A power-grid operator inspects its own lines, masts and substations, and repairs its aircraft in its own workshop. It needs a six-rotor inspection drone that carries a stabilised camera underneath, or one of the operator's existing sensors instead.

Two people lift it from a van and fly it in wind and light rain, at up to 40 °C. The battery must change without tools. So must a damaged rotor, together with whatever supports it. Units that would be dangerous if swapped must refuse to fit. The ground crew need a way to make the rotors safe at the aircraft, and the pilot needs one from the handset.

The maker has machining, sheet-metal, tube and casting shops within reach, plastics moulders and printing bureaus, an electronics assembler, and suppliers of finished carbon parts.

| Need | Target or limit |
|---|---|
| Volume | 120 a year |
| Price | about €12,000 with camera and battery; spare rotor unit under €600 |
| Wheelbase, motor to opposite motor | 1,600 mm |
| Take-off mass with camera | 9.8 kg |
| Take-off mass with payload | 15 kg at most |
| Payload | 5 kg, on four M3 on an 80 mm square |
| Payload supply | 12 V, 50 W, 12-pin M12 connector |
| Battery voltage (existing chargers) | 43.2 V nominal |
| Hover with camera | 65 minutes, 850 W |
| Cruise | 15 m/s |
| Camera view | straight down to 25° up; 150° to either side |
| Camera's ground clearance | 150 mm |
| Largest piece in the van | 1,150 × 900 × 650 mm |
| Hard landing | level drop of 100 mm at 15 kg, nothing bent |

**Design reasoning**

**What the targets mean as loads**

At 15 kg the aircraft weighs 147 N, or 24.5 N a rotor. Wind and climbing need about twice that, so I size each rotor, and everything behind it, for 47 N.

**Decisions**

1. **Propellers as large as the wheelbase allows.** Six motors on a 1,600 mm circle stand 800 mm apart. A 28-inch propeller (711 mm) leaves 89 mm between tips; a 30-inch one would leave 38. Ideal hover power is inversely proportional to diameter, so 22-inch propellers would need about 27% more. That rules them out at 850 W.

2. **Arms that plug in.** Fixed arms exceed the van limit. Folding arms could not hang down, because the motor is 564 mm from the joint and the joint is only 430 mm above the ground. A folded arm also stays attached when it breaks. So each arm ends in a 32 mm spigot that enters its socket by 50 mm, and a captive M42 × 1.5 collar draws it home by hand. The connector mates inside. A pin in the socket meets a slot in the spigot, on opposite sides for the two directions of spin. The pin must enter 15.5 mm from home, the thread catches at 9 and the contacts meet at 7, so a wrong arm reaches neither while its motor points up.

3. **A plate frame in a thin skin.** A load-bearing carbon shell would be lighter, but hub, arms and pods make 13 laid-up pieces an aircraft. The price aim and cheap spares decide against it. Two 7075 plates are screwed to flats on the six sockets: a 2 mm deck below and a 1.5 mm tie ring above. At full thrust an arm brings 47 N × 676 mm = 32 N m to its screws. The plates' mid-planes are 41.75 mm apart, so each carries about 760 N, the deck in tension and the ring in compression. Propeller tilt can add an estimated 150 N. Battery, payload and legs hang on this frame. This choice costs mass, as the check shows.

4. **Arms of 38 × 0.8 mm 6061 tube.** Beyond the spigot, 47 N × 520 mm = 24.4 N m and an estimated 6.2 N m of propeller tilt give 36 MPa. Stiffness decides the diameter: the tip rises about 2 mm at full thrust, and a 25 mm tube of the same wall would rise 3.6 times as far. All arm wiring runs inside.

5. **Pods that take lift by form.** The motor plate is lifted into the pod from below and bears against a ledge and four bosses, so thrust presses it home, and in flight only propeller tilt pulls on its screws. A moulded sleeve joins arm and pod with a bonded flange. Two rivets sit under the arm, where lift would peel the bond.

6. **Direct-drive motors from a bought kit.** The 8108 kit at 100 rpm/V gives 0.095 N m/A, so 16 A makes 1.5 N m; full thrust needs 1.44. I make base, bell and shaft myself, so that a flange on the shaft and a circlip carry the lift. The propeller screws clamp this flange to the bell, because the bell's press fit alone, at its loosest and hot, is estimated to hold 6.9 N m against 6.2 needed. Drawn to 1,000 N each, the four screws keep the 30 mm joint shut up to about 4,000 N × 4.3 mm = 17 N m. Each hand of propeller has its own screw circle, 23 or 20 mm, and each bell is tapped for one only, so the screws of a wrong propeller find no thread. The two 6800 bearings are 15 mm apart between centres. An estimated 6.2 N m of propeller tilt at full thrust loads each with about 410 N.

7. **Fixed legs.** Retracting legs would add drives and repairs. The ground clearance sets the height. A leg of 7075 tube, 20 × 0.8, has a section modulus of 223 mm³ and yields at about 112 N m.

8. **Camera on three direct-drive axes.** Four hollow silicone balls carry the gimbal. At 4.8 N/mm together and about 0.37 kg they ring near 18 Hz, below the 33 Hz of a 2,000 rpm hover. Two cords with 4 mm of slack hold the gimbal if a ball tears.

9. **Power, leads and stops.** The pack is 12S4P, 43.2 V and 20 Ah. Each arm has a 25 A fuse. The payload outlet differs from the arms' outlets, so its lead can't meet pack voltage. Two bevelled corners key the battery plug. A button on the belly disarms all six throttle lines, and the handset's stop cuts them past the processor. A lamp on the hub's nose lights only while the handset's stop cuts these lines, whether the button is in or out, so that the crew see the stop hold before reaching in.

**Making 120 a year**

- Pods, sleeves and stubs, 720 of each: injection moulded, with draft and even walls.
- Hub bowl, 120: vacuum formed, since a mould of that size would not pay; its sides lean 3°.
- Lid, shoulder, antenna housing and camera shells: sintered nylon, which allows hinges and hollow ribs without tools.
- Frame, motor and gimbal plates: laser cut; the yokes are bent once.
- Sockets, spigots, collars and motor parts: turned, then milled, drilled or ground where needed.
- Arms and legs: rolled tube.
- Bought: motor kits, bearings, propellers, battery, radios, camera, gimbal motors and connectors. The boards are made by the assembler.

**Assembly and service**

1. Fit tray, lamp, button and payload socket in the bowl, then the deck with its radios.
2. Bond on the stubs, push in the sockets and screw them to the deck through the belly holes.
3. Build the leg hoops, screw them to the sockets with four M4, and bond on the skids.
4. Lower both boards through the deck. Fit tie ring, battery inlet and shoulder.
5. Build each motor, heat sink and speed controller as one drive. Bond and rivet the arm, thread its leads, plug in the drive and lift it into the pod.
6. Plug in the arms, hang the gimbal, strap in the battery and fit the lid.
7. Check motor order and spin, then fit each motor with the propeller of its spin. If the screws find no thread, the bell is of the wrong hand.

To change a battery, the crew undo one captive thumb screw by eight turns, swing the lid back onto the rear arms, pull the plug and open two straps. A loop of wire in each pod lets the drive come out before it is unplugged.

**Check against the brief**

| Target | Verdict |
|---|---|
| Price | Neither the aircraft nor the spare rotor unit is costed yet; both need quotes before release. Formed and moulded skins, stock tube and laser-cut plates serve it |
| Wheelbase | Met: 1,600 mm |
| 9.8 kg with camera | Missed: about 11.3 kg (battery 3.5, structure and legs 4.3, motors and propellers 2.5, the rest 1.0) |
| 15 kg with 5 kg payload | Missed: about 15.9 kg without the camera. The limit leaves about 4 kg |
| Payload mounting | Met: four M3 on an 80 mm square. Its centre lies 60 mm ahead of the hub's; 49 N × 60 mm = 2.9 N m, which the front and rear rotors trim with about 1 N each |
| Payload supply | 12 V × 4.7 A = 56 W; the converter's heat is to be tested |
| Battery voltage | Met: 43.2 V |
| Hover power | 850 W estimated; to be tested |
| 65 minutes | Missed: 864 Wh × 0.8 / 850 W = 49 minutes with a fifth in reserve. A larger pack would add to the excess mass |
| 15 m/s | To be tested |
| Camera view | Range met: 90° down, 30° up, 170° to either side. Clear view missed: legs, pods and propellers stand in it, as told below |
| Ground clearance | Met: about 170 mm at the worst tilt, where the lens rim's edge is lowest |
| Van | Met: body with legs 1,012 × 811 × 559 mm; an arm with its propeller in line is 970 mm long. Two people lift 15.9 kg at most, 8 kg each |
| Hard landing | To be tested: estimated 60 to 80 N m against 112 |
| Tool-free changes | Met by collar, lid screw and straps |
| Dangerous swaps refused | Met for whole arms by the key, as long as the motor points up. Met for loose propellers by their screw circles: the wrong holes lie (23 − 20) / 2 = 1.5 mm off, and a screw has 0.2 mm of play. Missed for drives and loose bells: one of the wrong hand still fits any arm, so the workshop must check its spin before fitting the propeller, until step 5 below is done |
| Wind, rain and 40 °C | Wind and rain to be tested. Heat likely missed: with full payload the cells warm by an estimated 27 K, to 67 °C, and lithium-ion cells are commonly rated to 60 °C. Cells rated higher, or cooling, must be found before release |
| Rotors made safe | Handset stop met; button missed, to be pressed or released while the rotors stand still and the hub lamp is lit because it is reached under their discs. Step 4 below must mend this |

Weak spots that stay open:

- The bonded landing gear comes off only as a whole. If that doesn't suit the buyer's workshop, the skids need screwed joints.
- The legs stand in the picture when the camera looks sideways, and the pods and propellers when it looks 25° up towards them. The buyer must say whether this will do; if not, the camera must move, as other legs would clear only the sideways view.
- The arms' first modes, estimated at 18 to 21 Hz, are passed whenever the rotors start. The stress must be worked out, and the controller kept from dwelling at 1,080 to 1,260 rpm.

**To be done next**

None of this is in the model that follows yet. All five steps hold up its release.

1. Test the joint of shaft, bell and propeller, hot and under 6.2 N m of tilt.
2. Take 1.5 kg out of the structure; whether carbon tubes and plates can give it, and their price, must be worked out.
3. Ask the buyer whether 49 minutes will do: 65 need 850 W × 65/60 h / 0.8 = 1,151 Wh, about 1.2 kg more battery, provided that step 2 saves as much; otherwise hover power rises too.
4. Give the ground crew a stop that they reach from outside the propeller discs.
5. Give the drives and bells of each hand a fit of their own, so that a wrong one refuses its arm.

design.py (build123d, millimetres) builds the pieces and their assembly, and ends with product, the parts list, where each made piece names the folder of its shop programs. Its other words: bodies: what moves as one, the first standing still; joins: how the copies of a body hold; joints: a tree, each at 0 in the pose drawn; after: joints that move first; flexible: thin and springy; stops: copies that meet at the end of a range; cables: drawn only; order: each copy with the way it comes from, and how far; show: about six seconds of the product at work; set: formed after fitting; in_place: wound, tied or threaded where it sits; carries: the load of its use; yearly: how many are made in a year; spec: the ratings, loads, sizes and flows of such a product; drives: what moves each axis; tools: tool points with their payload; balances: it walks, flies, swims or balances; tolerances: datums, sizes and fits that matter, by piece. Part 1 of 3:

FILE: design.py
"""Inspection hexacopter, 1600 mm wheelbase. The nose, between the red pods, points to -y."""

import functools
import math

from build123d import *


# ---------------------------------------------------------------- skeleton
WHEELBASE = 1600
ARMS = 6
HUB_Z, ARM_Z, MOTOR_Z = 366, 430, 580  # hub's underside, arm roots, motors' mounting faces
BLADE_ANGLES = (99, 154, 28, 99, 150, 34)  # rotors 1, 3 and 5 turn anticlockwise
BLACK_ARMS = 4  # the other two are the nose
CLEAR = {2.2: 2.5, 2.5: 2.9, 2.9: 3.2, 3: 3.4, 4: 4.5}  # clearance holes
PITCH = {2.5: 0.45, 3: 0.5, 4: 0.7}
PILOT = {2.2: 1.7, 2.9: 2.3}  # holes for thread-forming screws
INSERT_D, INSERT_L = 5, 6  # M4 heat-set insert
STANDOFF_D, STANDOFF_L, STUD_L = 4.2, 6, 8  # M3 self-clinching standoff and stud
RIVET_D, RIVET_HOLE, RIVET_HEAD, RIVET_BULB = 3.2, 3.3, (6.7, 1.3), 4.6
SPRING_PIN_D = 4  # ISO 13337
GROMMET_HOLE, GROMMET_WALL, GROMMET_GROOVE, GROMMET_LIP = 10, 1.5, 1.5, 2
SATELLITE_CABLE_D, PAYLOAD_CABLE_D = 2, 4
DRAFT, BOND_LINE = 0.6, 0.1
EDGE = 0.5  # lead-in chamfers


def sin(degrees):
    return math.sin(math.radians(degrees))


def cos(degrees):
    return math.cos(math.radians(degrees))


def tan(degrees):
    return math.tan(math.radians(degrees))


def round_about(circle, count, start=0):
    """Places spaced evenly on a circle of that diameter."""
    return [(circle / 2 * cos(start + 360 * k / count), circle / 2 * sin(start + 360 * k / count)) for k in range(count)]


def corners(width, depth, y=0):
    """The four corners of a hole pattern."""
    return [(i * width / 2, y + j * depth / 2) for j in (-1, 1) for i in (-1, 1)]


# ---------------------------------------------------------------- hub (z from its underside)
HUB_R, HUB_H, HUB_BILGE, HUB_LEAN, HUB_WALL = 155, 94, 45, 3, 1
AXIS_Z = ARM_Z - HUB_Z
STUB_END, STUB_D, STUB_BORE, STUB_L, STUB_FLARE = 222, 44, 41, 73, [(22.6, -57), (30, -69)]  # radius, and length from its mouth
STUB_THROAT = [(21.1, -58), (27, -68.5)]
# The flare's rim is an oval (half height, half width, centre's height), so that it ends in a land and not in a feather edge
STUB_RIM = (26.4, 28.8, -1.4)
STUB_BOND_W = 2.2
STUB_HOLE, BELLY_HOLE, BOWL_DEBURR = 41.5, 11, 0.3  # twelve belly holes let the driver in, and air and water through
CROSS_Y, CROSS_GROOVE_R, GROOVE_BLEND = 118, 10.5, 4  # the cross tubes lie half sunk in the floor
GIMBAL_Y, PAYLOAD_SQUARE = -60, 80  # payload face: four M3 on an 80 square
PAYLOAD_PORT, PAYLOAD_PORT_D, PORT_FRONT, PORT_TAIL = (0, -86), 16, 10, 13  # M12 circular socket with an M16 x 1.5 barrel
PORT_THREAD_D, PORT_THREAD_L, ELBOW_Z, ELBOW_L, ELBOW_D = 12, 8.5, -27.5, 29, 19  # its angled plug
BUTTON_AT, BUTTON_D, BUTTON_THREAD_L, BUTTON_L = (70, -66), 12, 12, 23  # M12 x 0.75
BUTTON_NUT, PORT_NUT = (BUTTON_D, 14, 3), (PAYLOAD_PORT_D, 19, 3)  # thread, across flats, thickness
HUB_LAMP_Z, HUB_LAMP_D, HUB_LAMP_L, HUB_LAMP_HEAD = 70, 8, 14, (12, 3)  # in the nose, where the crew see it between the rotors
PAYLOAD_SPOTS = corners(PAYLOAD_SQUARE, PAYLOAD_SQUARE, GIMBAL_Y)

# hatch and lid (z from the top of the hub's side)
RIM_H, RIM_FLAT_R, HATCH_R, COAMING_H = 7, 138, 123, 6
SHOULDER_WALL, LAP_H, LAP_PLAY = 1.5, 8, 0.4
GASKET_R, GASKET_T, GASKET_FITTED = (129, 136), 5, 3.3  # soft closed-cell foam, 10 kPa
LID_Z, LID_WALL = RIM_H + GASKET_FITTED, 1.3
LID_CURVE, LID_CROWN = [(136, 0, 0), (141, 8, 7), (134, 30, 18)], 36.5  # radius, height above its foot, blend
BEAM_R, BEAM_Z, BEAM_WALL, BEAM_FOOT = 112, 27, 1, 3.6  # a hollow ring stiffens the lid, so that it squeezes the gasket all round
POWDER_HOLES, POWDER_HOLE_D = 12, 7
HINGE_Y, HINGE_Z, HINGE_R, HINGE_TAB, HINGE_W = 147, 26, 4.5, 11, 20
HINGE_PAD_Y, HINGE_PAD_W = 134, 40  # the lid's wall is thicker behind its tab
LID_OPEN = 197.4  # it lies on the two rear arms
LOCK_Z, LOCK_SEAT, LOCK_HEAD = 19, 141.5, (12, 4)  # a captive thumb screw runs in the lid, and its tip bolts into a post
LOCK_POST, LOCK_POST_SIZE, LOCK_LEAD_IN, LOCK_BOSS_D = 125.5, (12, 5), 1, 11
LOCK_FOOT, LOCK_FOOT_T = (0, -112), 2.5  # the post is screwed to the tie ring
LOCK_SCREW_L, LOCK_TURNS, LOCK_CLIP, LOCK_CLIP_AT = 20, 8, (7, 3.2, 0.6), 14.6  # E-clip DIN 6799 3.2
RAMP_SIDE = [(-128, 40.5), (-36, 75), (22, 75), (128, 40.5)]  # y, z
RAMP_FOOT, RAMP_BASE_W, RAMP_TOP_W, RAMP_CREST_R, RAMP_EDGE_R = 30, 78, 63, 70, 6
RAMP_SPOTS, RAMP_PAD_Z, RAMP_SCREW_L = corners(44, 110), 41, 13
WELL_Y, WELL_W, WELL_L, WELL_R, WELL_Z = -20, 50, 40, 10, 70  # the satellite receiver's seat in the crest
WELL_DRAIN_W, WELL_PORT_D = 3, 12
GNSS_D, GNSS_FOOT, GNSS_SIDE, GNSS_DOME, GNSS_SCREWS = 62, 5.3, 15, 9, 38
LID_PORT, LID_PORT_Z = (0, 20), LID_Z + LID_CROWN - GROMMET_GROOVE - 0.05

# frame: deck and tie ring are screwed to flats on the six arm sockets; battery, payload and legs hang on it
FRAME_GAP, DECK_T, TIE_T, FRAME_HOLE = 40, 2, 1.5, 4.2
DECK_Z, TIE_Z = AXIS_Z - FRAME_GAP / 2 - DECK_T, AXIS_Z + FRAME_GAP / 2
FRAME_R = (112, CROSS_Y / sin(360 / ARMS))  # four of the outer screws come up through the cross tubes
FRAME_SPOTS = [spot for r in FRAME_R for spot in round_about(2 * r, ARMS)]
CROSS_SPOTS = sorted([(x, y) for x, y in FRAME_SPOTS if math.isclose(abs(y), CROSS_Y)], key=lambda spot: spot[1])
DECK_SPOTS = [spot for spot in FRAME_SPOTS if spot not in CROSS_SPOTS]
DECK_R, DECK_TIP_R, DECK_WAIST, DECK_SCALLOP_R = 147, 15, 110, 55
TIE_R, TIE_FLATS, TIE_PORT = 151, (290, 260), (-28, 100)
OPENING_R, BOARD_ROOM = 5, 2  # both boards lift out through the deck
LOOM_R, LOOM_HOLE = 97, 15
LOOM_SPOTS = [(x, y) for x, y in round_about(2 * LOOM_R, ARMS) if y < 1]  # the rear arms' leads rise beside the battery
TRAY_T, TRAY_SIZE, TRAY_Y, TRAY_R, TRAY_WINDOWS = 1, (100, 202), -4, 111, [(-49, 70, 34), (31, 74, 104)]  # y, width, depth
TRAY_TOP, BOSS_H = HUB_WALL + TRAY_T, HUB_WALL + STANDOFF_L
DECK_POST_L, DECK_POST_STUD, TRAY_SPOTS = DECK_Z - TRAY_TOP, 8, [(-24, 90), (24, 90)]
POST_SPOTS = PAYLOAD_SPOTS + TRAY_SPOTS

# battery and avionics
PAD_SIZE, BATTERY = (20, 126, 2), (176, 134, 76)
BATTERY_Z = DECK_Z + DECK_T + PAD_SIZE[2]
TRIM_L, TRIM_WALL, TRIM_DEPTH, BATTERY_PLAY = 80, 1.5, 6, 0.5  # rubber edging; the tie ring stops the battery on all four sides
BATTERY_WELL = [side + 2 * (TRIM_WALL + BATTERY_PLAY) for side in BATTERY[:2]]
STRAP_X, STRAP_W, STRAP_T = 70, 20, 1.2
INLET_Y, INLET, INLET_SCREWS, INLET_POLES = 92, (24, 12), 33, 11
INLET_FLANGE, INLET_H, INLET_PIN_D, INLET_PIN_L, BATTERY_PLUG_H = 5, 12, 6, 10, 20
INLET_WALL, INLET_KEY, INLET_PLAY = 1, 3, 0.1  # the shroud round the pins; two bevelled corners key it
VOLTS, ROTOR_AMPS, PAYLOAD_AMPS = 43.2, 16, 4.7
BOARD_T, BOARD_HOLE, BOARD_CORNER = 1.6, 3.2, 3
POWER_BOARD, POWER_Y, POWER_HOLES = (98, 80), 40, (88, 70)
POWER_OUTLETS = [(44, -14, 90), (28, 35, 0), (-28, 35, 0), (-44, -14, 90), (-22, -35, 0), (22, -35, 0)]  # x, y, turn; one an arm
POWER_INLET, INLET_HOLE = (0, 14), 4.4
PAYLOAD_OUTLET, PAYLOAD_HOLE = (43, 25, 90, 3.96), 1.7  # x, y, turn and pitch of a JST VH header, whose plug fits no arm's outlet
OUTLET_POLES, PHASE_POLES, OUTLET_HOLE, OUTLET_H = 5, 3.5, 1.8, 16  # XT30 and MR30 board connectors, and their height with the plug
POWER_PORTS = {"controller": (5, -36, 180), "video": (-8, -36, 180)}
FLIGHT_BOARD, FLIGHT_Y, FLIGHT_HOLES, ISOLATOR = (62, 56), -49, 45, (8, 8, 4, 4)
FLIGHT_PORTS = {"power": (-8, 24, 0), "satellite": (8.6, 24, 0), "left": (-27, 10.2, 90), "right": (27, 7.1, -90), "receiver": (-27, -8, 90),
                "telemetry": (27, -8, -90), "payload": (-10, -24, 180), "battery": (0, -24, 180), "button": (10, -24, 180)}
VIDEO, VIDEO_AT = (60, 36, 13), (0, -99)  # the radios hang under the deck, which takes their heat and is their aerials' ground plane
TELEMETRY, TELEMETRY_AT = (28, 50, 11), (95, -37)
RECEIVER, RECEIVER_AT = (20, 40, 8), (-92, -34)
POWER_SPOTS = corners(*POWER_HOLES, POWER_Y)
FLIGHT_SPOTS = corners(FLIGHT_HOLES, FLIGHT_HOLES, FLIGHT_Y)
FLOOR_HOLES = [(BELLY_HOLE, FRAME_SPOTS), (CLEAR[3], POST_SPOTS), (PAYLOAD_PORT_D + 0.2, [PAYLOAD_PORT]), (BUTTON_D + 0.2, [BUTTON_AT])]

# ---------------------------------------------------------------- arms
ARM_D, ARM_WALL, ARM_ROOT, ARM_BEND_R, ARM_RISE, ARM_TIP = 38, 0.8, 53, 900, 17, 176

# coupling (z outward from the socket's mouth)
# The key enters its slot 15.5 from home, the thread can catch at 9, and the contacts meet at 7
COUPLING_X = 236
SPIGOT_D, SPIGOT_PLAY, SPIGOT_L, SPIGOT_BORE = 32, 0.05, 50, 27.5  # 32 H7/f7
THREAD_D, THREAD_PITCH, THREAD_L, THREAD_RELIEF = 42, 1.5, 9, 3  # M42 x 1.5
SOCKET_LAND_D, SOCKET_WAIST_D, SOCKET_TAIL_BORE, FRAME_LAND = STUB_BORE - 0.3, 34.2, 31, 9
SOCKET_SHOULDER, FRAME_SCREW_Z = STUB_END - COUPLING_X, [r - COUPLING_X for r in FRAME_R]
SOCKET_LANDS = [(SOCKET_SHOULDER, -17), (-29.5, -39.5), *[(z + FRAME_LAND / 2, z - FRAME_LAND / 2) for z in FRAME_SCREW_Z[::-1]]]  # from, to
SOCKET_L = -SOCKET_LANDS[-1][1]
STUB_SCREW_Z, ROOT_RIVET_Z, ROOT_RIVET_GRIP = -33, 37, 2.1
FLANGE_D, FLANGE_T = 40.1, 2.5
BOND_D, BOND_END, BOND_BORE = ARM_D - 2 * ARM_WALL - 0.2, 44, 34.2
SEAL_Z, SEAL_RING, SEAL_GROOVE_D, SEAL_GROOVE_W = -6, (29, 1.5), 29.6, 2
KEY_Z, KEY_D, KEY_L, KEY_HOLE, KEY_SLOT, KEY_LEAD_IN = -36, 3, 6, 2.98, 3.1, 2
COLLAR_D, COLLAR_FROM, COLLAR_TO = 51, -11.5, 5
LOCK_RING, COLLAR_MOUTH_D = (39, 2), 42.8  # an O-ring in the thread's relief keeps the collar from shaking loose
INSULATOR_D, CONTACT_FACE, CONTACT_L = 22, -41, 7
RECEPTACLE_Z, RECEPTACLE_W, PLUG_D, PLUG_SEAT, PLUG_W = -55, 7, 29, -28, 5
CONTACTS = [(-4.5, 0, 3.5), (4.5, 0, 3.5), (-1.5, 6.5, 1), (1.5, 6.5, 1)]  # x, y, diameter: two for power, two for signal
ARM_START = COUPLING_X + FLANGE_T
ARM_END = (ARM_START + ARM_ROOT + ARM_BEND_R * sin(ARM_RISE) + ARM_TIP * cos(ARM_RISE),
           ARM_BEND_R * (1 - cos(ARM_RISE)) + ARM_TIP * sin(ARM_RISE))

# ---------------------------------------------------------------- pod and drive (z from the motor's mounting face)
POD_CURVE = [(48.5, 20), (54, 0), (57.5, -22), (59, -48), (59.6, -74), (60, -100)]  # radius, height
POD_WALL, POD_LEDGE, POD_FOOT, POD_SLANT = 1.2, 1.5, -76, 14
POD_WINDOW, POD_WINDOW_Z = (42, 39.8), -53.5
POD_SCREWS, POD_BOSS_D, POD_SCREW_L = 96, 6, 13  # four bosses for the motor plate
SLEEVE_L, SLEEVE_D, SLEEVE_FLARE = 70, 41.4, [(21.4, -8), (33, 35)]  # radius, and length past the arm's end
SLEEVE_RIM, SLEEVE_RIM_DRAFT, SLEEVE_FLANGE_T, SLEEVE_BLEND = (44, 36), 7, 1.5, 2
POD_RIVET_R, POD_RIVET_Z, POD_RIVET_ANGLE, POD_RIVET_GRIP = 60.9, -73, 24, 2.5  # two rivets under the arm, where lift would peel the flange
SLEEVE_WEB, SLEEVE_CORNER_R, SLEEVE_PORT_D, SLEEVE_THROAT_D = 1.4, 0.8, 30, 36.6
SLEEVE_STOPS, SLEEVE_STOP_D = 4, 3  # pads on the web keep the arm's end out of the rounded corner
SLEEVE_GROOVE, SLEEVE_GROOVE_R = [(20, 5), (19.6, 35), (30.4, 35), (23.8, 18), (21.2, 5)], 0.6
TIP_RIVET_Z, TIP_RIVET_GRIP = -10, 3.3  # the arm butts square on the pads, and a rivet from below clocks it
COVER_T, COVER_R, COVER_VENT_R, COVER_BAR, COVER_EYE = 1, 57.8, 49, 30, 22  # the sheet is stiff enough to be tumbled
LAMP_X, LAMP, LAMP_PORT_D = 30, (36, 18, 3), 6
# motor plate, heat sink and speed controller
PLATE_T, PLATE_D, PLATE_BORE, PLATE_HUB_D, PLATE_SPOKE = 3, 105, 17.5, 50, 9
SINK_W, SINK_D, SINK_BASE, SINK_POST, SINK_FIN, SINK_FINS = 37, 9, 1.8, 6, 1.1, 4
SINK_SCREWS, SINK_THREAD, COUNTERSINK_D = SINK_W - SINK_POST, 7, 6.8
ESC_BOARD, ESC_Z, ESC_PAD, ESC_PAD_FITTED = (60, 62), -39, (SINK_W, 54, 0.5), 0.42
ESC_PHASES, ESC_INLET = [(k * PHASE_POLES, 27.5) for k in (-1, 0, 1)], (26, 21, -90)
PHASE_RELIEF_D = 13  # heat sink and pad keep clear of the motor connector's pins
ESC_PORTS = {"signal": (-26, -12, -90), "lamp": (26, -20, 90)}
# outrunner 8108, 36 slots and 42 magnets
MOTOR_CIRCLE, MOTOR_D, MOTOR_H = 38, 87, 28  # four M4
BEARING_BORE, BEARING_D, BEARING_W, BEARING_SPLIT, BEARING_TOP = 10, 19, 5, 12.9, 20  # 6800
BEARING_PRESS, BEARING_PLAY = 0.005, 0.02  # clearance C3; the journal is 10 k5, and the outer rings slide in and are bonded
BASE_D, BASE_FLOOR, BASE_TUBE_D, BASE_POCKET_D, BASE_H, BASE_LIP_D = 52.5, 5, 23, 47, 21, 17
BASE_VENT_D, BASE_VENT_CIRCLE = 10, 35
STATOR_D, STATOR_BORE, STATOR_YOKE_D, STATOR_Z, STATOR_H, SLOTS = 81, 50, 56, 10, 8, 36
TOOTH_W, TOOTH_TIP, COIL_W, COIL_END = 2, (1.2, 5.4), 4.6, 2
MAGNETS, MAGNET, AIR_GAP, YOKE_BORE, YOKE_Z = 42, (1.7, 4.8, 9), 0.4, 85, 9
BELL_Z, BELL_T, BELL_RIM_Z, BELL_RIM_BORE, BELL_WINDOW, BELL_SPOKE = 22, 2, 19.5, 82, (17.5, 39), 5
SHAFT_SEAT_D, SHAFT_PRESS, SHAFT_HEAD_D, SHAFT_HEAD_Z = 12, 0.04, 30, 26.5  # the propeller screws clamp the head to the bell
SHAFT_FOOT, SHAFT_TOP, SHAFT_BORE = -2.5, 35, 7
SHIM_T, CLIP_T, CLIP_GROOVE_D, CLIP_GROOVE_W = 0.5, 1, 9.6, 1.1  # DIN 471, 10 x 1
CAP_T, CAP_INSIDE = 0.6, [(0, 0), (17, 0), (47.5, 3.2), (49.2, 4.2), (49.8, 7)]  # radius, depth under the propeller

# propeller 28 x 9.2 inch (z from its seat)
PROP_D, PROP_HUB_D, PROP_HUB_H = 711, 30, 13
PROP_PILOT, CCW_CIRCLE, CW_CIRCLE, CLAMP_D, CLAMP_T = 10, 23, 20, 32, 2  # four M3, on a circle of its own for each hand
BLADE = [  # radius, leading edge y and z, trailing edge y and z, depth
    (8, 11, 3.5, -11, 3.5, 9), (17, 11, 4, -11, 3.5, 9), (30, 12.5, 6.5, -12.5, 3, 7.8), (48, 16.5, 9.5, -17, 1, 6),
    (68, 21, 11, -24, -3, 5), (90, 25, 11.5, -31, -6, 4.5), (115, 27, 11.5, -34.5, -6, 4.2), (150, 27, 11, -33.5, -3.5, 3.8),
    (200, 24.5, 11, -29, 1, 3.2), (250, 22, 11, -24.5, 4, 2.7), (300, 19, 11, -19, 6.3, 2.2), (335, 16, 11, -15, 7.6, 1.8),
    (PROP_D / 2, 11, 10.8, -12, 8.4, 1.4)]
BLADE_LAND = 0.7
AEROFOIL = [(0, 0, 0), (0.06, 0.5, 0.66), (0.3, 0.92, 1), (0.65, 0.68, 0.63), (1, 0, 0)]  # shares of chord, depth and thickness

# ---------------------------------------------------------------- landing gear
LEG_D, LEG_WALL, LEG_SPLAY = 20, 0.8, 3
CROSS_L, CROSS_BORE, CROSS_TENON, LEG_RING_T = 176, 15, 30, 2.5
TENON_D, LEG_PIN_X, LEG_PIN_L = LEG_D - 2 * LEG_WALL - 0.2, 102, 24
LEG_POST_D = 10
LEG_START = CROSS_L / 2 + LEG_RING_T
LEG_RUN = [30, (28, 160), (55, 368), 46.1]
TEE_D, TEE_NOSE_D, TEE_SEAT, TEE_H, TEE_PLAY = 23, 16, 14, 42, 0.2
SKID_D, SKID_WALL, SKID_L = 12, 0.8, 1000
BAND_D, BAND_W, BAND_ANGLE, BAND_SCREW_L = 25, 7, 22, 4

# ---------------------------------------------------------------- gimbal and ball camera
MOUNT_POST_L, POST_D, GIMBAL_PLATE_T = 30, 6, 1.5
MOUNT_Z = HUB_Z - MOUNT_POST_L - GIMBAL_PLATE_T
DAMPER_SPOTS, DAMPER_D, DAMPER_NECK, DAMPER_HEAD, DAMPER_GAP, DAMPER_WALL = corners(112, 48), 15, 7, 11, 12, 1
CARRIER_Z = MOUNT_Z - DAMPER_GAP - GIMBAL_PLATE_T
CORD_SPOTS, CORD_PITCH, CORD, CORD_HOLE, CORD_SLACK = [(-46, -24), (46, 24)], 8, (2, 1), 3, 4  # they hold the gimbal if a ball tears
CORD_HOLES = [(x, y + side * CORD_PITCH / 2) for x, y in CORD_SPOTS for side in (-1, 1)]
DRUM_D, DRUM_H, DRUM_WALL, DRUM_WINGS, DRUM_SPOTS = 96, 23, 1.5, (142, 30, 17), round_about(86, 4, 45)
PEDESTAL_H, CAGE_POST_L, CAGE_D, CAGE_SPOTS, CAGE_LEGS, CAGE_LEG_D = 15, 35, 72, corners(24, 56), 58, 10
PAN_MOTOR, SMALL_MOTOR, GIMBAL_CIRCLE, GIMBAL_BORE = (42, 8, 18), (28, 5, 9), 16, 6  # diameter, stator's and rotor's length
PAN_Z = CARRIER_Z - DRUM_H - PEDESTAL_H
YOKE_TOP = PAN_Z - sum(PAN_MOTOR[1:])
BALL_Z, BALL_D, BALL_WALL, BALL_SPLIT = 208, 70, 1.5, 15
YOKE_T, YOKE_W, YOKE_BEND_R, ROLL_FACE, TILT_FACE = 2, 28, 3, 40, 34
YOKE_BACK, TILT_SEAT = ROLL_FACE + sum(SMALL_MOTOR[1:]), TILT_FACE - sum(SMALL_MOTOR[1:])
BEZEL_D, WINDOW_D, WINDOW_T, WINDOW_SEAT = 28, 22, 2, 32
CAMERA, CAMERA_BACK, CAMERA_SCREWS, LENS_D, LENS_L, BALL_SCREWS = (26, 34, 26), 22, 14, 18, 15, 48
GIMBAL_CONTROLLER, GIMBAL_CONTROLLER_Y, CABLE_WAY = (44, 36, 13), -6, (0, 30)
GIMBAL_SPOTS = round_about(GIMBAL_CIRCLE, 4, 45)

ON_FLOOR = (Align.CENTER, Align.CENTER, Align.MIN)
HANGING = (Align.CENTER, Align.CENTER, Align.MAX)
FLIP = Rot(180, 0, 0)


# ================================================================ sketches and paths that several pieces share
def half_section(points):
    """The face inside (radius, z) points, to revolve about z."""
    return Face(Wire.make_polygon([(r, 0, z) for r, z in points]))


def tube_path(run):
    """A bent tube's centre line: it starts along x and bends toward z."""
    at, heading, edges = Vector(), 0, []
    for step in run:
        if isinstance(step, tuple):
            angle, radius = step
            centre = at + Vector(-sin(heading), 0, cos(heading)) * radius
            edges.append(Edge.make_three_point_arc(*(centre + Vector(sin(heading + a), 0, -cos(heading + a)) * radius for a in (0, angle / 2, angle))))
            heading += angle
        else:
            edges.append(Edge.make_line(at, at + Vector(cos(heading), 0, sin(heading)) * step))
        at = edges[-1] @ 1
    return edges


def spoked_windows(radii, spoke, spokes, corner, start=0):
    """The openings between the spokes of a wheel."""
    with BuildSketch() as windows:
        Circle(radii[1])
        Circle(radii[0], mode=Mode.SUBTRACT)
        with PolarLocations(radii[1] / 2, spokes, start):
            Rectangle(radii[1] + 2, spoke, mode=Mode.SUBTRACT)
        fillet([v for edge in windows.edges().filter_by(GeomType.LINE) for v in edge.vertices()], corner)
    return windows.sketch


def drafted(diameter, length, lean=DRAFT):
    """A pin that stands on z = 0 and narrows upward; with a negative lean it widens."""
    return Solid.make_cone(diameter / 2, diameter / 2 - length * tan(lean), length)


# ================================================================ hub
CROSS_SEATS = [Pos(0, y, 0) * Rot(0, 90, 0) for y in (-CROSS_Y, CROSS_Y)]
HUB_PLANE = Plane.XZ.rotated((0, 0, 180 / ARMS))
STUB_MOUTH = Plane((STUB_END, 0, AXIS_Z), x_dir=(0, 0, 1), z_dir=(1, 0, 0))


def hub_radius(z):
    return HUB_R + (z - AXIS_Z) * tan(HUB_LEAN)


HUB_LAMP = Pos(0, -hub_radius(HUB_LAMP_Z), HUB_LAMP_Z) * Rot(90 + HUB_LEAN, 0, 0)  # on the bowl's skin, with z outward


@functools.cache
def bowl_skin(inset=0, height=HUB_H):
    """The bowl as a solid, that far inside its skin."""
    with BuildPart() as skin:
        with BuildSketch(HUB_PLANE) as section:
            Polygon((0, inset), (hub_radius(inset) - inset, inset), (hub_radius(height) - inset, height), (0, height), align=None)
            fillet(section.vertices().group_by(Axis.Y)[0].sort_by(Axis.X)[-1], HUB_BILGE - inset)
        revolve()
        with Locations(*CROSS_SEATS):
            Cylinder(CROSS_GROOVE_R + inset, 2 * HUB_R, mode=Mode.SUBTRACT)
        fillet(skin.faces().filter_by(GeomType.CYLINDER).edges(), GROOVE_BLEND - inset)
    return skin.part


def make_hub_bowl():
    """A skin that carries no load; the arm sockets pass through it."""
    with BuildPart() as bowl:
        add(bowl_skin())
        add(bowl_skin(HUB_WALL), mode=Mode.SUBTRACT)
        with Locations((0, 0, AXIS_Z)), PolarLocations(HUB_R, ARMS):
            Cylinder(STUB_HOLE / 2, STUB_D, rotation=(0, 90, 0), mode=Mode.SUBTRACT)
        with Locations(HUB_LAMP):
            Cylinder(HUB_LAMP_D / 2 + 0.1, 4 * HUB_WALL, mode=Mode.SUBTRACT)
        for hole, spots in FLOOR_HOLES:
            with Locations(*spots):
                Hole(hole / 2)
        openings = bowl.faces().filter_by(GeomType.CYLINDER).filter_by(lambda face: round(2 * face.radius, 1) in (BELLY_HOLE, STUB_HOLE))
        chamfer([edge for edge in openings.edges() if bowl_skin().shell().distance_to(edge @ 0.5) < 0.01], BOWL_DEBURR)
    return bowl.part


def trumpet(mouth, flare, inset=0):
    """The stub's outside or its bore, from the mouth at z = 0 to the bowl; it ends that far inside the rim."""
    with BuildPart() as skin:
        with BuildSketch(Plane.XZ.rotated((0, 0, 180))):
            with BuildLine():
                barrel = Line((mouth / 2, 0), flare[0])
                TangentArc(*flare, tangent=barrel % 1)
                Polyline(flare[1], (flare[1][0], -STUB_L), (0, -STUB_L), (0, 0), barrel @ 0)
            make_face()
        revolve()
        with BuildSketch(), Locations((STUB_RIM[2], 0)):
            Ellipse(STUB_RIM[0] - inset, STUB_RIM[1] - inset)
        extrude(amount=-STUB_L, mode=Mode.INTERSECT)
    return skin.part


def stub_saddle():
    """The bowl's side, where the stub meets it."""
    return STUB_MOUTH.to_local_coords(drafted(2 * (hub_radius(0) + BOND_LINE), HUB_H + STUB_D, -HUB_LEAN).rotate(Axis.Z, 180))


def make_stub():
    """It fairs an arm socket into the bowl."""
    with BuildPart() as stub:
        add(trumpet(STUB_D, STUB_FLARE))
        add([stub_saddle(), trumpet(STUB_BORE, STUB_THROAT, STUB_BOND_W)], mode=Mode.SUBTRACT)
        with Locations(Plane.YZ), Locations((0, STUB_SCREW_Z - SOCKET_SHOULDER)):
            Cylinder(CLEAR[3] / 2, STUB_D, align=ON_FLOOR, mode=Mode.SUBTRACT)
    return stub.part


def make_hub_shoulder():
    """The hatch's rim, whose lip laps into the bowl. Its z is the lid's."""
    edge, top, foot = hub_radius(HUB_H), RIM_H + COAMING_H, TIE_Z + TIE_T - HUB_H
    lip = [(hub_radius(HUB_H + z) - HUB_WALL - LAP_PLAY, z) for z in (BOND_LINE, -LAP_H)]
    under, cheek = (lip[0][0] - SHOULDER_WALL, EDGE), (HINGE_W - HINGE_TAB) / 2 - EDGE
    with BuildPart() as shoulder:
        with BuildSketch(HUB_PLANE):
            with BuildLine():
                outside = TangentArc((RIM_FLAT_R, RIM_H), (edge, EDGE), tangent=(1, 0))
                inside = TangentArc((RIM_FLAT_R, RIM_H - SHOULDER_WALL), under, tangent=(1, 0))
                Polyline(outside @ 1, (edge, BOND_LINE), lip[0], (lip[1][0], 1 - LAP_H), (lip[1][0] - EDGE, -LAP_H), (lip[1][0] - SHOULDER_WALL, -LAP_H), under)
                Polyline(outside @ 0, (HATCH_R + SHOULDER_WALL, RIM_H), (HATCH_R + SHOULDER_WALL, top), (HATCH_R, top), (HATCH_R, RIM_H - SHOULDER_WALL), inside @ 0)
            make_face()
        revolve()
        with BuildSketch(Plane.YZ.offset(-HINGE_W / 2), Plane.YZ.offset(HINGE_W / 2 - cheek)):  # hinge lugs
            Polygon((HINGE_Y - HINGE_R, RIM_H - 1), (HINGE_Y + HINGE_R, RIM_H - 4.5), (HINGE_Y + HINGE_R, HINGE_Z), (HINGE_Y - HINGE_R, HINGE_Z), align=None)
            with Locations((HINGE_Y, HINGE_Z)):
                Circle(HINGE_R)
                Circle(SPRING_PIN_D / 2, mode=Mode.SUBTRACT)
        extrude(amount=cheek)
        with BuildSketch(Plane.YZ) as post:  # for the lid's screw
            with Locations((-LOCK_POST, foot)):
                Rectangle(LOCK_POST_SIZE[1], LOCK_Z + LOCK_BOSS_D / 2 - foot, align=Align.MIN)
                Rectangle(LOCK_POST + LOCK_FOOT[1] + 5, LOCK_FOOT_T, align=Align.MIN)
            chamfer(post.vertices().group_by(Axis.Y)[-1], LOCK_LEAD_IN)
        extrude(amount=LOCK_POST_SIZE[0] / 2, both=True)
        with Locations(LOCK_FOOT):
            Hole(CLEAR[3] / 2)
        with Locations(Plane.XZ.offset(LOCK_POST)), Locations((0, LOCK_Z)):
            CounterSinkHole(CLEAR[4] / 2, CLEAR[4] / 2 + LOCK_LEAD_IN, LOCK_POST_SIZE[1], 90)
    return shoulder.part


def make_lid_gasket():
    with BuildPart() as gasket:
        with BuildSketch():
            Circle(GASKET_R[1])
            Circle(GASKET_R[0], mode=Mode.SUBTRACT)
        extrude(amount=GASKET_T)
    return gasket.part


@functools.cache
def lid_dome(inset=0):
    """The lid as a solid, that far inside its skin."""
    with BuildPart() as dome:
        with BuildSketch(Plane.XZ) as section:
            with BuildLine():
                skirt = Polyline(*[(side * r, LID_Z + z) for side in (-1, 1) for r, z, _ in LID_CURVE[::side]])
                ThreePointArc(skirt @ 1, (0, LID_Z + LID_CROWN), skirt @ 0)
            make_face()
            for r, _, blend in LID_CURVE[1:]:
                fillet([v for v in section.vertices() if math.isclose(abs(v.X), r)], blend)
            offset(amount=-inset, kind=Kind.INTERSECTION)
            split(bisect_by=Plane.YZ)
        revolve()
    return dome.part


def make_lid():
    with BuildPart() as hollow:
        add(lid_dome(LID_WALL))
        Cylinder(GASKET_R[0], LID_Z + 2 * LID_WALL, align=ON_FLOOR)
        steps = [(GASKET_R[0], BEAM_Z), (BEAM_R, BEAM_Z), (BEAM_R, LID_Z + LID_CROWN)]
        foot = [(GASKET_R[0] + BEAM_WALL, LID_Z + BEAM_FOOT), (HUB_R, LID_Z + BEAM_FOOT), (HUB_R, 0), (GASKET_R[0], 0)]
        revolve(half_section(steps + [(r + BEAM_WALL, z + BEAM_WALL) for r, z in steps[::-1]] + foot), Axis.Z, mode=Mode.SUBTRACT)
        with Locations((0, 0, BEAM_Z + POWDER_HOLE_D)), PolarLocations(BEAM_R, POWDER_HOLES, 180 / POWDER_HOLES):
            Cylinder(POWDER_HOLE_D / 2, 4 * BEAM_WALL, rotation=(0, 90, 0))
        with Locations(*[(x, y, RAMP_PAD_Z) for x, y in RAMP_SPOTS]):
            Cylinder(4, 10, align=ON_FLOOR, mode=Mode.SUBTRACT)
        with Locations((0, HINGE_PAD_Y, LID_Z)):
            Box(HINGE_PAD_W, 10, LID_CROWN, align=(Align.CENTER, Align.MIN, Align.MIN), mode=Mode.SUBTRACT)
    with BuildPart() as lid:
        add(lid_dome())
        with BuildSketch(Plane.YZ):  # hinge tab
            with Locations((HINGE_Y, HINGE_Z)):
                Circle(HINGE_R)
                Rectangle(3 * HINGE_R, 2 * HINGE_R - 1, align=(Align.MAX, Align.CENTER))
                Circle(SPRING_PIN_D / 2 + 0.2, mode=Mode.SUBTRACT)
        extrude(amount=HINGE_TAB / 2, both=True)
        add(hollow.part, mode=Mode.SUBTRACT)
        with Locations(*RAMP_SPOTS):
            Hole(CLEAR[2.9] / 2)
        with Locations(LID_PORT):
            Hole(GROMMET_HOLE / 2)
        with Locations(Plane.XZ.offset(LOCK_SEAT)), Locations((0, LOCK_Z)):
            Cylinder(LOCK_BOSS_D / 2, LOCK_SEAT - GASKET_R[0] + EDGE, align=HANGING)
            Hole(INSERT_D / 2, LOCK_SCREW_L)
            with Locations((0, 0, LOCK_CLIP[2] + LOCK_TURNS * PITCH[4] - LOCK_CLIP_AT)):  # the screw's clip runs back to this floor
                Cylinder(LOCK_CLIP[0] / 2 + 0.4, LOCK_BOSS_D, align=HANGING, mode=Mode.SUBTRACT)
    return lid.part


def ramp(inset):
    """The antenna housing as a solid, that far inside its skin."""
    with BuildPart() as wedge:
        with BuildSketch(Plane.YZ) as side:
            Polygon((RAMP_SIDE[-1][0], RAMP_FOOT), *[(y, z - inset) for y, z in RAMP_SIDE[::-1]], (RAMP_SIDE[0][0], RAMP_FOOT), align=None)
            fillet(side.vertices().group_by(Axis.Y)[-1], RAMP_CREST_R)
        extrude(amount=RAMP_BASE_W, both=True)
        with BuildSketch(Plane.XZ):
            top, base, crest = RAMP_TOP_W / 2 - inset, RAMP_BASE_W / 2 - inset, RAMP_SIDE[1][1] + 1
            Polygon((base, RAMP_FOOT), (top, crest), (-top, crest), (-base, RAMP_FOOT), align=None)
        extrude(amount=HUB_R, both=True, mode=Mode.INTERSECT)
        fillet([e for e in wedge.edges() if e.center().Z > RAMP_SIDE[0][1] + 1 and abs(e.center().X) > 1], RAMP_EDGE_R - inset)
    return wedge.part


def make_antenna_housing():
    with BuildPart() as hollow:
        add(ramp(LID_WALL))
        Box(RAMP_BASE_W, 200, 200, mode=Mode.INTERSECT)
        with Locations(*RAMP_SPOTS):
            Cylinder(3.3, WELL_Z + 5, align=ON_FLOOR, mode=Mode.SUBTRACT)
        with BuildSketch(Plane.XY.offset(WELL_Z - LID_WALL)), Locations((0, WELL_Y)):
            RectangleRounded(WELL_W + 2 * LID_WALL, WELL_L + 2 * LID_WALL, WELL_R + LID_WALL)
            Rectangle(WELL_DRAIN_W + 2 * LID_WALL, WELL_L, align=(Align.CENTER, Align.MAX))
        extrude(amount=10, mode=Mode.SUBTRACT)
    with BuildPart() as housing:
        add(ramp(0))
        add(hollow.part, mode=Mode.SUBTRACT)
        Cylinder(HATCH_R, 200, mode=Mode.INTERSECT)
        add(lid_dome(), mode=Mode.SUBTRACT)
        with BuildSketch(Plane.XY.offset(WELL_Z)), Locations((0, WELL_Y)):
            RectangleRounded(WELL_W, WELL_L, WELL_R)
            Rectangle(WELL_DRAIN_W, WELL_L, align=(Align.CENTER, Align.MAX))
        extrude(amount=10, mode=Mode.SUBTRACT)
        with Locations((-GNSS_SCREWS / 2, WELL_Y), (GNSS_SCREWS / 2, WELL_Y)):
            Hole(CLEAR[3] / 2)
        with Locations((0, WELL_Y)):
            Hole(WELL_PORT_D / 2)
        with Locations(*RAMP_SPOTS):
            Cylinder(PILOT[2.9] / 2, RAMP_PAD_Z + RAMP_SCREW_L + 2, align=ON_FLOOR, mode=Mode.SUBTRACT)
    return housing.part


def make_deck():
    """The frame's lower plate, which the arms' lift stretches"""
    with BuildPart() as deck:
        with BuildSketch() as plan:
            RegularPolygon(DECK_R, ARMS)
            with PolarLocations(DECK_WAIST + DECK_SCALLOP_R, ARMS, 180 / ARMS):
                Circle(DECK_SCALLOP_R, mode=Mode.SUBTRACT)
            fillet(plan.vertices(), DECK_TIP_R)
            for board, y in ((POWER_BOARD, POWER_Y), (FLIGHT_BOARD, FLIGHT_Y)):
                with Locations((0, y)):
                    RectangleRounded(*[side + 2 * BOARD_ROOM for side in board], OPENING_R, mode=Mode.SUBTRACT)
            with Locations(*corners(2 * STRAP_X, BATTERY[1] + 3)):
                SlotOverall(STRAP_W + 4, 3, mode=Mode.SUBTRACT)
        extrude(amount=DECK_T)
        for hole, spots in ((FRAME_HOLE, FRAME_SPOTS), (3, POST_SPOTS), (LOOM_HOLE, LOOM_SPOTS)):
            with Locations(*spots):
                Hole(hole / 2)
    return deck.part


def tie_ring_outline():
    with BuildSketch() as plan:
        Circle(TIE_R)
        Rectangle(*TIE_FLATS, mode=Mode.INTERSECT)
        RectangleRounded(*BATTERY_WELL, OPENING_R, mode=Mode.SUBTRACT)
        with Locations(*FRAME_SPOTS):
            Circle(FRAME_HOLE / 2, mode=Mode.SUBTRACT)
        with Locations(TIE_PORT):
            Circle(GROMMET_HOLE / 2, mode=Mode.SUBTRACT)
        with Locations((0, INLET_Y)):
            RectangleRounded(INLET[0] + 0.6, INLET[1] + 0.6, 1, mode=Mode.SUBTRACT)
            with Locations(*round_about(INLET_SCREWS, 2)):
                Circle(CLEAR[3] / 2, mode=Mode.SUBTRACT)
    return plan.sketch


def make_tie_ring():
    """The frame's upper plate, which the arms' lift squeezes"""
    with BuildPart() as tie:
        extrude(tie_ring_outline(), TIE_T)
        with Locations(LOCK_FOOT):
            Hole(3 / 2)
    return tie.part


def make_avionics_tray():
    """It hangs from the deck on six posts, and backs the bowl's floor"""
    with BuildPart() as tray:
        with BuildSketch():
            with Locations((0, TRAY_Y)):
                RectangleRounded(*TRAY_SIZE, OPENING_R)
            Circle(TRAY_R, mode=Mode.INTERSECT)
            for y, width, depth in TRAY_WINDOWS:
                with Locations((0, y)):
                    RectangleRounded(width, depth, 2 * OPENING_R, mode=Mode.SUBTRACT)
        extrude(amount=TRAY_T)
        for hole, spots in ((CLEAR[3], POST_SPOTS), (STANDOFF_D, POWER_SPOTS + FLIGHT_SPOTS), (PAYLOAD_PORT_D + 0.2, [PAYLOAD_PORT])):
            with Locations(*spots):
                Hole(hole / 2)
    return tray.part


def make_battery_pad():
    with BuildPart() as pad:
        with BuildSketch():
            RectangleRounded(*PAD_SIZE[:2], 3)
        extrude(amount=PAD_SIZE[2])
    return pad.part


def poles(x, y, turn, pitch=OUTLET_POLES):
    """The plus and minus pin of a power connector."""
    return [(x + dx, y + dy) for dx, dy in round_about(pitch, 2, turn + 180)]


def bare_board(size, screws, *wire_holes):
    with BuildPart() as board:
        with BuildSketch():
            RectangleRounded(*size, BOARD_CORNER)
        extrude(amount=BOARD_T)
        for diameter, spots in ((BOARD_HOLE, screws), *wire_holes):
            with Locations(*spots):
                Hole(diameter / 2)
    return board.part


def make_power_board():
    inlet = [(x, POWER_INLET[1]) for x, _ in round_about(INLET_POLES, 2)]
    outlets = [pad for outlet in POWER_OUTLETS for pad in poles(*outlet)]
    return bare_board(POWER_BOARD, corners(*POWER_HOLES), (INLET_HOLE, inlet), (OUTLET_HOLE, outlets), (PAYLOAD_HOLE, poles(*PAYLOAD_OUTLET)))


def make_flight_controller():
    return bare_board(FLIGHT_BOARD, corners(FLIGHT_HOLES, FLIGHT_HOLES))


def make_speed_controller():
    return bare_board(ESC_BOARD, round_about(SINK_SCREWS, 2), (OUTLET_HOLE, poles(*ESC_INLET) + ESC_PHASES))


# ================================================================ arm and coupling
SOCKET_FRONT = [(THREAD_D / 2 - 1.1, 0), (THREAD_D / 2, -1.1), (THREAD_D / 2, -THREAD_L - THREAD_RELIEF),
                (STUB_D / 2, -THREAD_L - THREAD_RELIEF), (STUB_D / 2, SOCKET_SHOULDER)]
SOCKET_REAR = [(SOCKET_LAND_D / 2, SOCKET_SHOULDER), (SOCKET_LAND_D / 2, EDGE - SOCKET_L), (SOCKET_LAND_D / 2 - EDGE, -SOCKET_L)]
SOCKET_BORE = [(SPIGOT_D / 2 + 0.7, 0), (SPIGOT_D / 2, -1.8), (SPIGOT_D / 2, -SPIGOT_L - EDGE), (SOCKET_TAIL_BORE / 2, -SPIGOT_L - 1), (SOCKET_TAIL_BORE / 2, -SOCKET_L)]
SOCKET_GROOVES = [(THREAD_D - 2.4, -THREAD_L, -THREAD_L - THREAD_RELIEF),  # diameter, from, to
                  *[(SOCKET_WAIST_D, land[1], following[0]) for land, following in zip(SOCKET_LANDS, SOCKET_LANDS[1:])]]


def groove_section(diameter, z0, z1):
    return half_section([(diameter / 2, z0), (diameter, z0), (diameter, z1), (diameter / 2, z1)])


def make_arm_socket():
    """Its key lies toward +x; flats and tapped holes are alike on both sides, so that it fits either way up."""
    with BuildPart() as socket:
        revolve(half_section(SOCKET_FRONT + SOCKET_REAR + SOCKET_BORE[::-1]), Axis.Z)
        for groove in SOCKET_GROOVES:
            revolve(groove_section(*groove), Axis.Z, mode=Mode.SUBTRACT)
        with Locations(Plane.XZ.offset(FRAME_GAP / 2), Plane.XZ.offset(-FRAME_GAP / 2 - 1)), Locations(*[(0, z) for z in FRAME_SCREW_Z]):
            Box(SPIGOT_D, FRAME_LAND + 1, 1, align=ON_FLOOR, mode=Mode.SUBTRACT)
        for hole, z in ((KEY_HOLE, KEY_Z), (KEY_SLOT, RECEPTACLE_Z)):
            with Locations(Plane.YZ), Locations((0, z)):
                Cylinder(hole / 2, STUB_D, align=ON_FLOOR, mode=Mode.SUBTRACT)
        for tapped, z in ((3, STUB_SCREW_Z), *[(4, z) for z in FRAME_SCREW_Z]):
            with Locations(Plane.XZ), Locations((0, z)):
                Hole(tapped / 2)
    return socket.part


SPIGOT_R = (SPIGOT_D - SPIGOT_PLAY) / 2
SPIGOT_NOSE = [(SPIGOT_R - EDGE, -SPIGOT_L), (SPIGOT_R, 1.2 - SPIGOT_L), (SPIGOT_R, 0), (FLANGE_D / 2, 0), (FLANGE_D / 2, FLANGE_T)]
SPIGOT_TAIL = [(BOND_D / 2, FLANGE_T), (BOND_D / 2, BOND_END - EDGE), (BOND_D / 2 - EDGE, BOND_END)]
SPIGOT_NOSE_BORE = [(PLUG_D / 2 + 0.3, -SPIGOT_L), (PLUG_D / 2, 0.3 - SPIGOT_L), (PLUG_D / 2, PLUG_SEAT), (SPIGOT_BORE / 2, PLUG_SEAT), (SPIGOT_BORE / 2, FLANGE_T + 1)]
SPIGOT_TAIL_BORE = [(BOND_BORE / 2, FLANGE_T + 1), (BOND_BORE / 2, BOND_END)]
SEAL_GROOVE = (SEAL_GROOVE_D, SEAL_Z - SEAL_GROOVE_W / 2, SEAL_Z + SEAL_GROOVE_W / 2)
KEY_SLOT_END = PLUG_SEAT - KEY_SLOT / 2 - EDGE  # beyond the key, the plug's rib lies in the slot


def make_arm_spigot():
    with BuildPart() as spigot:
        revolve(half_section(SPIGOT_NOSE + SPIGOT_TAIL + (SPIGOT_NOSE_BORE + SPIGOT_TAIL_BORE)[::-1]), Axis.Z)
        revolve(groove_section(*SEAL_GROOVE), Axis.Z, mode=Mode.SUBTRACT)
        with BuildSketch(Plane.YZ), Locations((0, -SPIGOT_L)):
            SlotCenterToCenter(2 * (KEY_SLOT_END + SPIGOT_L), KEY_SLOT, rotation=90)
            RegularPolygon(KEY_SLOT / 2 + KEY_LEAD_IN, 4)
        extrude(amount=SPIGOT_D, mode=Mode.SUBTRACT)
        with Locations(Plane.XZ), Locations((0, ROOT_RIVET_Z)):
            Hole(RIVET_HOLE / 2)
    return spigot.part


COLLAR_OUTSIDE = [(COLLAR_D / 2 - 1.5, COLLAR_FROM), (COLLAR_D / 2, COLLAR_FROM + 1.5), (COLLAR_D / 2, COLLAR_TO - 2.5), (COLLAR_D / 2 - 2.5, COLLAR_TO)]
COLLAR_RELIEF = (THREAD_D + 0.4, FLANGE_T - THREAD_RELIEF, FLANGE_T)
COLLAR_LIP_D = ARM_D + 0.3  # it slides back as far as the rivet, so that the arm is pushed home by hand
COLLAR_MOUTH = [(COLLAR_MOUTH_D / 2 + EDGE, COLLAR_FROM), (COLLAR_MOUTH_D / 2, COLLAR_FROM + EDGE), (COLLAR_MOUTH_D / 2, -THREAD_L)]

def make_collar():
    with BuildPart() as collar:
        revolve(half_section([(0, -THREAD_L), *COLLAR_MOUTH[::-1], *COLLAR_OUTSIDE, (0, COLLAR_TO)]), Axis.Z)
        Hole(COLLAR_LIP_D / 2)
        with Locations((0, 0, FLANGE_T)):
            Cylinder(THREAD_D / 2, FLANGE_T - COLLAR_FROM, align=HANGING, mode=Mode.SUBTRACT)
            Cylinder(COLLAR_RELIEF[0] / 2, THREAD_RELIEF, align=HANGING, mode=Mode.SUBTRACT)
    return collar.part


ARM_RUN = [ARM_ROOT, (ARM_RISE, ARM_BEND_R), ARM_TIP]
ARM_RIVETS = [Pos(ROOT_RIVET_Z - FLANGE_T, 0, 0),  # on the tube's axis, with z toward the head
              Pos(ARM_END[0] - ARM_START, 0, ARM_END[1]) * Rot(0, -ARM_RISE, 0) * Pos(TIP_RIVET_Z, 0, 0) * FLIP]


def make_arm():
    with BuildPart() as arm:
        with BuildSketch(Plane.YZ):
            Circle(ARM_D / 2)
            Circle(ARM_D / 2 - ARM_WALL, mode=Mode.SUBTRACT)
        sweep(path=Wire(tube_path(ARM_RUN)))
        with Locations(*ARM_RIVETS):
            Cylinder(RIVET_HOLE / 2, ARM_D, align=ON_FLOOR, mode=Mode.SUBTRACT)
    return arm.part


# ================================================================ pod
ARM_SEAT = Plane((ARM_END[0] - WHEELBASE / 2, 0, ARM_END[1] + ARM_Z - MOTOR_Z), x_dir=(0, 1, 0), z_dir=(cos(ARM_RISE), 0, sin(ARM_RISE)))
POD_SOLE = Plane((0, 0, POD_FOOT), x_dir=(cos(POD_SLANT), 0, sin(POD_SLANT)), z_dir=(-sin(POD_SLANT), 0, cos(POD_SLANT)))
POD_PLANE = Plane.XZ.rotated((0, 0, 30))
POD_SPOTS = round_about(POD_SCREWS, 4, 45)
POD_RIVETS = [Rot(0, 0, side * POD_RIVET_ANGLE) * Pos(-POD_RIVET_R, 0, POD_RIVET_Z) * Rot(0, -90, 0) for side in (-1, 1)]  # under the heads, with z outward
FLANGE_RIVETS = [ARM_SEAT.location.inverse() * rivet for rivet in POD_RIVETS]


@functools.cache
def pod_skin():
    """The bell as a solid, before its foot is cut off."""
    with BuildPart() as skin:
        with BuildSketch(POD_PLANE):
            with BuildLine():
                Spline(*POD_CURVE)
                Polyline(POD_CURVE[-1], (0, POD_CURVE[-1][1]), (0, POD_CURVE[0][1]), POD_CURVE[0])
            make_face()
        revolve()
    return skin.part


@functools.cache
def pod_room():
    """The bell's hollow, with the ledge and the bosses that the motor plate lifts against."""
    (top_r, top), *curve = [(r - POD_WALL, z) for r, z in POD_CURVE]
    ledge = curve[0][0] - POD_LEDGE
    with BuildPart() as room:
        with BuildSketch(POD_PLANE):
            with BuildLine():
                Spline(*curve)
                Polyline(curve[-1], (0, curve[-1][1]), (0, top), (top_r, top), (ledge - 0.2, 6), (ledge, 0), curve[0])
            make_face()
        revolve()
        with BuildSketch(), PolarLocations((POD_SCREWS + POD_BOSS_D) / 2, 4, 45):
            SlotCenterToCenter(POD_BOSS_D, POD_BOSS_D)
        extrude(amount=top, taper=-DRAFT, mode=Mode.SUBTRACT)
        with Locations(*POD_SPOTS):
            add(drafted(PILOT[2.9] + 0.2, POD_SCREW_L - PLATE_T + 1))
    return room.part


def pod_window(reach):
    """The opening for the sleeve's neck, toward -x."""
    with BuildPart() as window:
        with BuildSketch(Plane.YZ), Locations((0, POD_WINDOW_Z)):
            SlotOverall(*POD_WINDOW, rotation=90)
        extrude(amount=-reach)
    return window.part


@functools.cache
def make_pod():
    with BuildPart() as pod:
        add(pod_skin())
        split(bisect_by=POD_SOLE)
        add(pod_room(), mode=Mode.SUBTRACT)
        add(pod_window(-ARM_SEAT.origin.X), mode=Mode.SUBTRACT)
        with Locations(*POD_RIVETS):
            Hole(RIVET_HOLE / 2, 2 * POD_RIVET_GRIP)
    return pod.part


def sleeve_skin():
    """A trumpet along z that blends into the outer face of its flange; the arm ends at z = 0."""
    with BuildPart() as skin:
        with BuildSketch(Plane.XZ):
            with BuildLine():
                cuff = Line((SLEEVE_D / 2, -SLEEVE_L), SLEEVE_FLARE[0])
                TangentArc(*SLEEVE_FLARE, tangent=cuff % 1)
                Polyline(SLEEVE_FLARE[1], (0, SLEEVE_FLARE[1][1]), (0, -SLEEVE_L), cuff @ 0)
            make_face()
        revolve()
        add(ARM_SEAT.offset(SLEEVE_FLANGE_T).to_local_coords(pod_skin()))
        fillet(skin.edges(Select.NEW), SLEEVE_BLEND)
    return skin.part


def sleeve_rim():
    """The drafted oval that bounds the flange."""
    with BuildPart() as rim:
        for z in (-SLEEVE_L - 1, SLEEVE_L):
            with BuildSketch(Plane.XY.offset(z)):
                Ellipse(*[half - z * tan(SLEEVE_RIM_DRAFT) for half in SLEEVE_RIM])
        loft()
    return rim.part


def sleeve_seat():
    """The room for the arm, as far as the web."""
    with BuildPart() as seat:
        with Locations(Pos(0, 0, SLEEVE_CORNER_R) * FLIP):
            add(drafted(ARM_D + 0.2, SLEEVE_L + SLEEVE_CORNER_R, -DRAFT))
        fillet(seat.edges().sort_by(Axis.Z)[-1], SLEEVE_CORNER_R)
        with PolarLocations(ARM_D / 2 - ARM_WALL, SLEEVE_STOPS, 180 / SLEEVE_STOPS):
            Cylinder(SLEEVE_STOP_D / 2, SLEEVE_WEB, align=ON_FLOOR, mode=Mode.SUBTRACT)
    return seat.part


def sleeve_room():
    """The cable way through the neck, and the groove between neck and skirt."""
    with BuildPart() as room:
        with Locations((0, 0, SLEEVE_CORNER_R + SLEEVE_WEB)):
            add(drafted(SLEEVE_THROAT_D, SLEEVE_FLARE[1][1], -DRAFT))
        fillet(room.edges().sort_by(Axis.Z)[0], SLEEVE_CORNER_R)
        with BuildSketch(Plane.XZ) as groove:
            Polygon(*SLEEVE_GROOVE[::-1], align=None)
            fillet(groove.vertices().group_by(Axis.Y)[0], SLEEVE_GROOVE_R)
        revolve()
    return room.part


def sleeve_neck():
    with BuildPart() as neck:
        revolve(half_section([(0, 0), (SLEEVE_GROOVE[0][0], 0), *SLEEVE_GROOVE[:2], (0, SLEEVE_GROOVE[1][1])]), Axis.Z)
        add(ARM_SEAT.to_local_coords(pod_room()), mode=Mode.SUBTRACT)
    return neck.part


@functools.cache
def make_pod_sleeve():
    """The arm butts on its web's pads, its flange is bonded and riveted to the pod, and its neck fills the pod's window."""
    with BuildPart() as sleeve:
        add(sleeve_skin())
        add(sleeve_rim(), mode=Mode.INTERSECT)
        add(ARM_SEAT.to_local_coords(pod_skin()), mode=Mode.SUBTRACT)
        add(sleeve_neck())
        add([sleeve_seat(), sleeve_room()], mode=Mode.SUBTRACT)
        Hole(SLEEVE_PORT_D / 2)
        with Locations(Plane.XZ), Locations((0, TIP_RIVET_Z)):
            Cylinder(RIVET_HOLE / 2, ARM_D, align=ON_FLOOR, mode=Mode.SUBTRACT)
        with Locations(*FLANGE_RIVETS):
            Hole(RIVET_HOLE / 2, POD_RIVET_GRIP)
    return sleeve.part


SINK_SPOTS = round_about(SINK_SCREWS, 2, 90)


def make_pod_cover():
    with BuildSketch() as vents:
        Circle(COVER_VENT_R)
        Rectangle(2 * COVER_R, COVER_BAR, mode=Mode.SUBTRACT)
        Circle(COVER_EYE, mode=Mode.SUBTRACT)
        fillet(vents.vertices(), 5)
    with BuildPart() as cover:
        with BuildSketch():
            SlotOverall(2 * COVER_R / cos(POD_SLANT) - 0.4, 2 * COVER_R - 0.4)
            add(vents.sketch, mode=Mode.SUBTRACT)
        extrude(amount=COVER_T)
        with Locations(*SINK_SPOTS):
            Hole(CLEAR[3] / 2)
        with Locations((LAMP_X, 0)):
            Hole(LAMP_PORT_D / 2)
    return cover.part


MOTOR_SPOTS = round_about(MOTOR_CIRCLE, 4, 45)


def motor_plate_outline():
    with BuildSketch() as outline:
        Circle(PLATE_D / 2)
        Circle(PLATE_BORE / 2, mode=Mode.SUBTRACT)
        add(spoked_windows((PLATE_HUB_D / 2, PLATE_D), PLATE_SPOKE, 4, 6, 45), mode=Mode.SUBTRACT)
        with Locations(*POD_SPOTS):
            Circle(CLEAR[2.9] / 2, mode=Mode.SUBTRACT)
        with Locations(*MOTOR_SPOTS):
            Circle(CLEAR[4] / 2, mode=Mode.SUBTRACT)
        with Locations(*round_about(BASE_VENT_CIRCLE, 2)):
            Circle(BASE_VENT_D / 2, mode=Mode.SUBTRACT)
    return outline.sketch


def make_motor_plate():
    with BuildPart() as plate:
        extrude(motor_plate_outline(), PLATE_T)
        with Locations(*[(x, y, PLATE_T) for x, y in SINK_SPOTS]):
            CounterSinkHole(CLEAR[3] / 2, COUNTERSINK_D / 2, counter_sink_angle=90)
    return plate.part


def sink_section():
    gap = (SINK_W - 2 * SINK_POST - SINK_FINS * SINK_FIN) / (SINK_FINS + 1)
    with BuildSketch() as section:
        Rectangle(SINK_D, SINK_W)
        with Locations((SINK_BASE + SINK_D / 2, 0)), GridLocations(0, gap + SINK_FIN, 1, SINK_FINS + 1):
            RectangleRounded(2 * SINK_D, gap, 1, mode=Mode.SUBTRACT)
    return section.sketch


ESC_FACE = Plane((-SINK_D / 2, 0, ESC_Z), x_dir=(0, -1, 0), z_dir=(-1, 0, 0))
SINK_HOLES = ([Plane((x, y, -PLATE_T), z_dir=(0, 0, -1)) for x, y in SINK_SPOTS]  # each points into the metal
              + [Plane((-SINK_D / 2, y, ESC_Z), z_dir=(1, 0, 0)) for _, y in SINK_SPOTS]
              + [Plane(POD_SOLE.from_local_coords((x, y, COVER_T)), z_dir=POD_SOLE.z_dir) for x, y in SINK_SPOTS])
SINK_DEPTHS = [SINK_THREAD] * 2 + [SINK_D + 1.5] * 2 + [SINK_THREAD - 1] * 2


def make_heat_sink():
    with BuildPart() as sink:
        with BuildSketch(Plane.XY.offset(-PLATE_T)):
            add(sink_section())
        extrude(amount=POD_FOOT - SINK_D)
        split(bisect_by=POD_SOLE.offset(COVER_T))
        for mouth, depth in zip(SINK_HOLES, SINK_DEPTHS):
            with Locations(mouth):
                Cylinder(3 / 2, depth, align=ON_FLOOR, mode=Mode.SUBTRACT)
                Cylinder((3 - PITCH[3]) / 2, depth + 1, align=ON_FLOOR, mode=Mode.SUBTRACT)
        with Locations(ESC_FACE), Locations(ESC_PHASES[1]):
            Hole(PHASE_RELIEF_D / 2)
    return sink.part


def make_thermal_pad():
    with BuildPart() as pad:
        with BuildSketch():
            RectangleRounded(ESC_PAD[0] + 4, ESC_PAD[1], 2)
        extrude(amount=ESC_PAD[2])
        with Locations(*round_about(SINK_SCREWS, 2)):
            Hole(CLEAR[3] / 2)
        with Locations(ESC_PHASES[1]):
            Hole(PHASE_RELIEF_D / 2)
    return pad.part


# ================================================================ motor and propeller
STATOR_SEAT_R, STATOR_TOP = STATOR_BORE / 2 - 0.025, STATOR_Z + STATOR_H
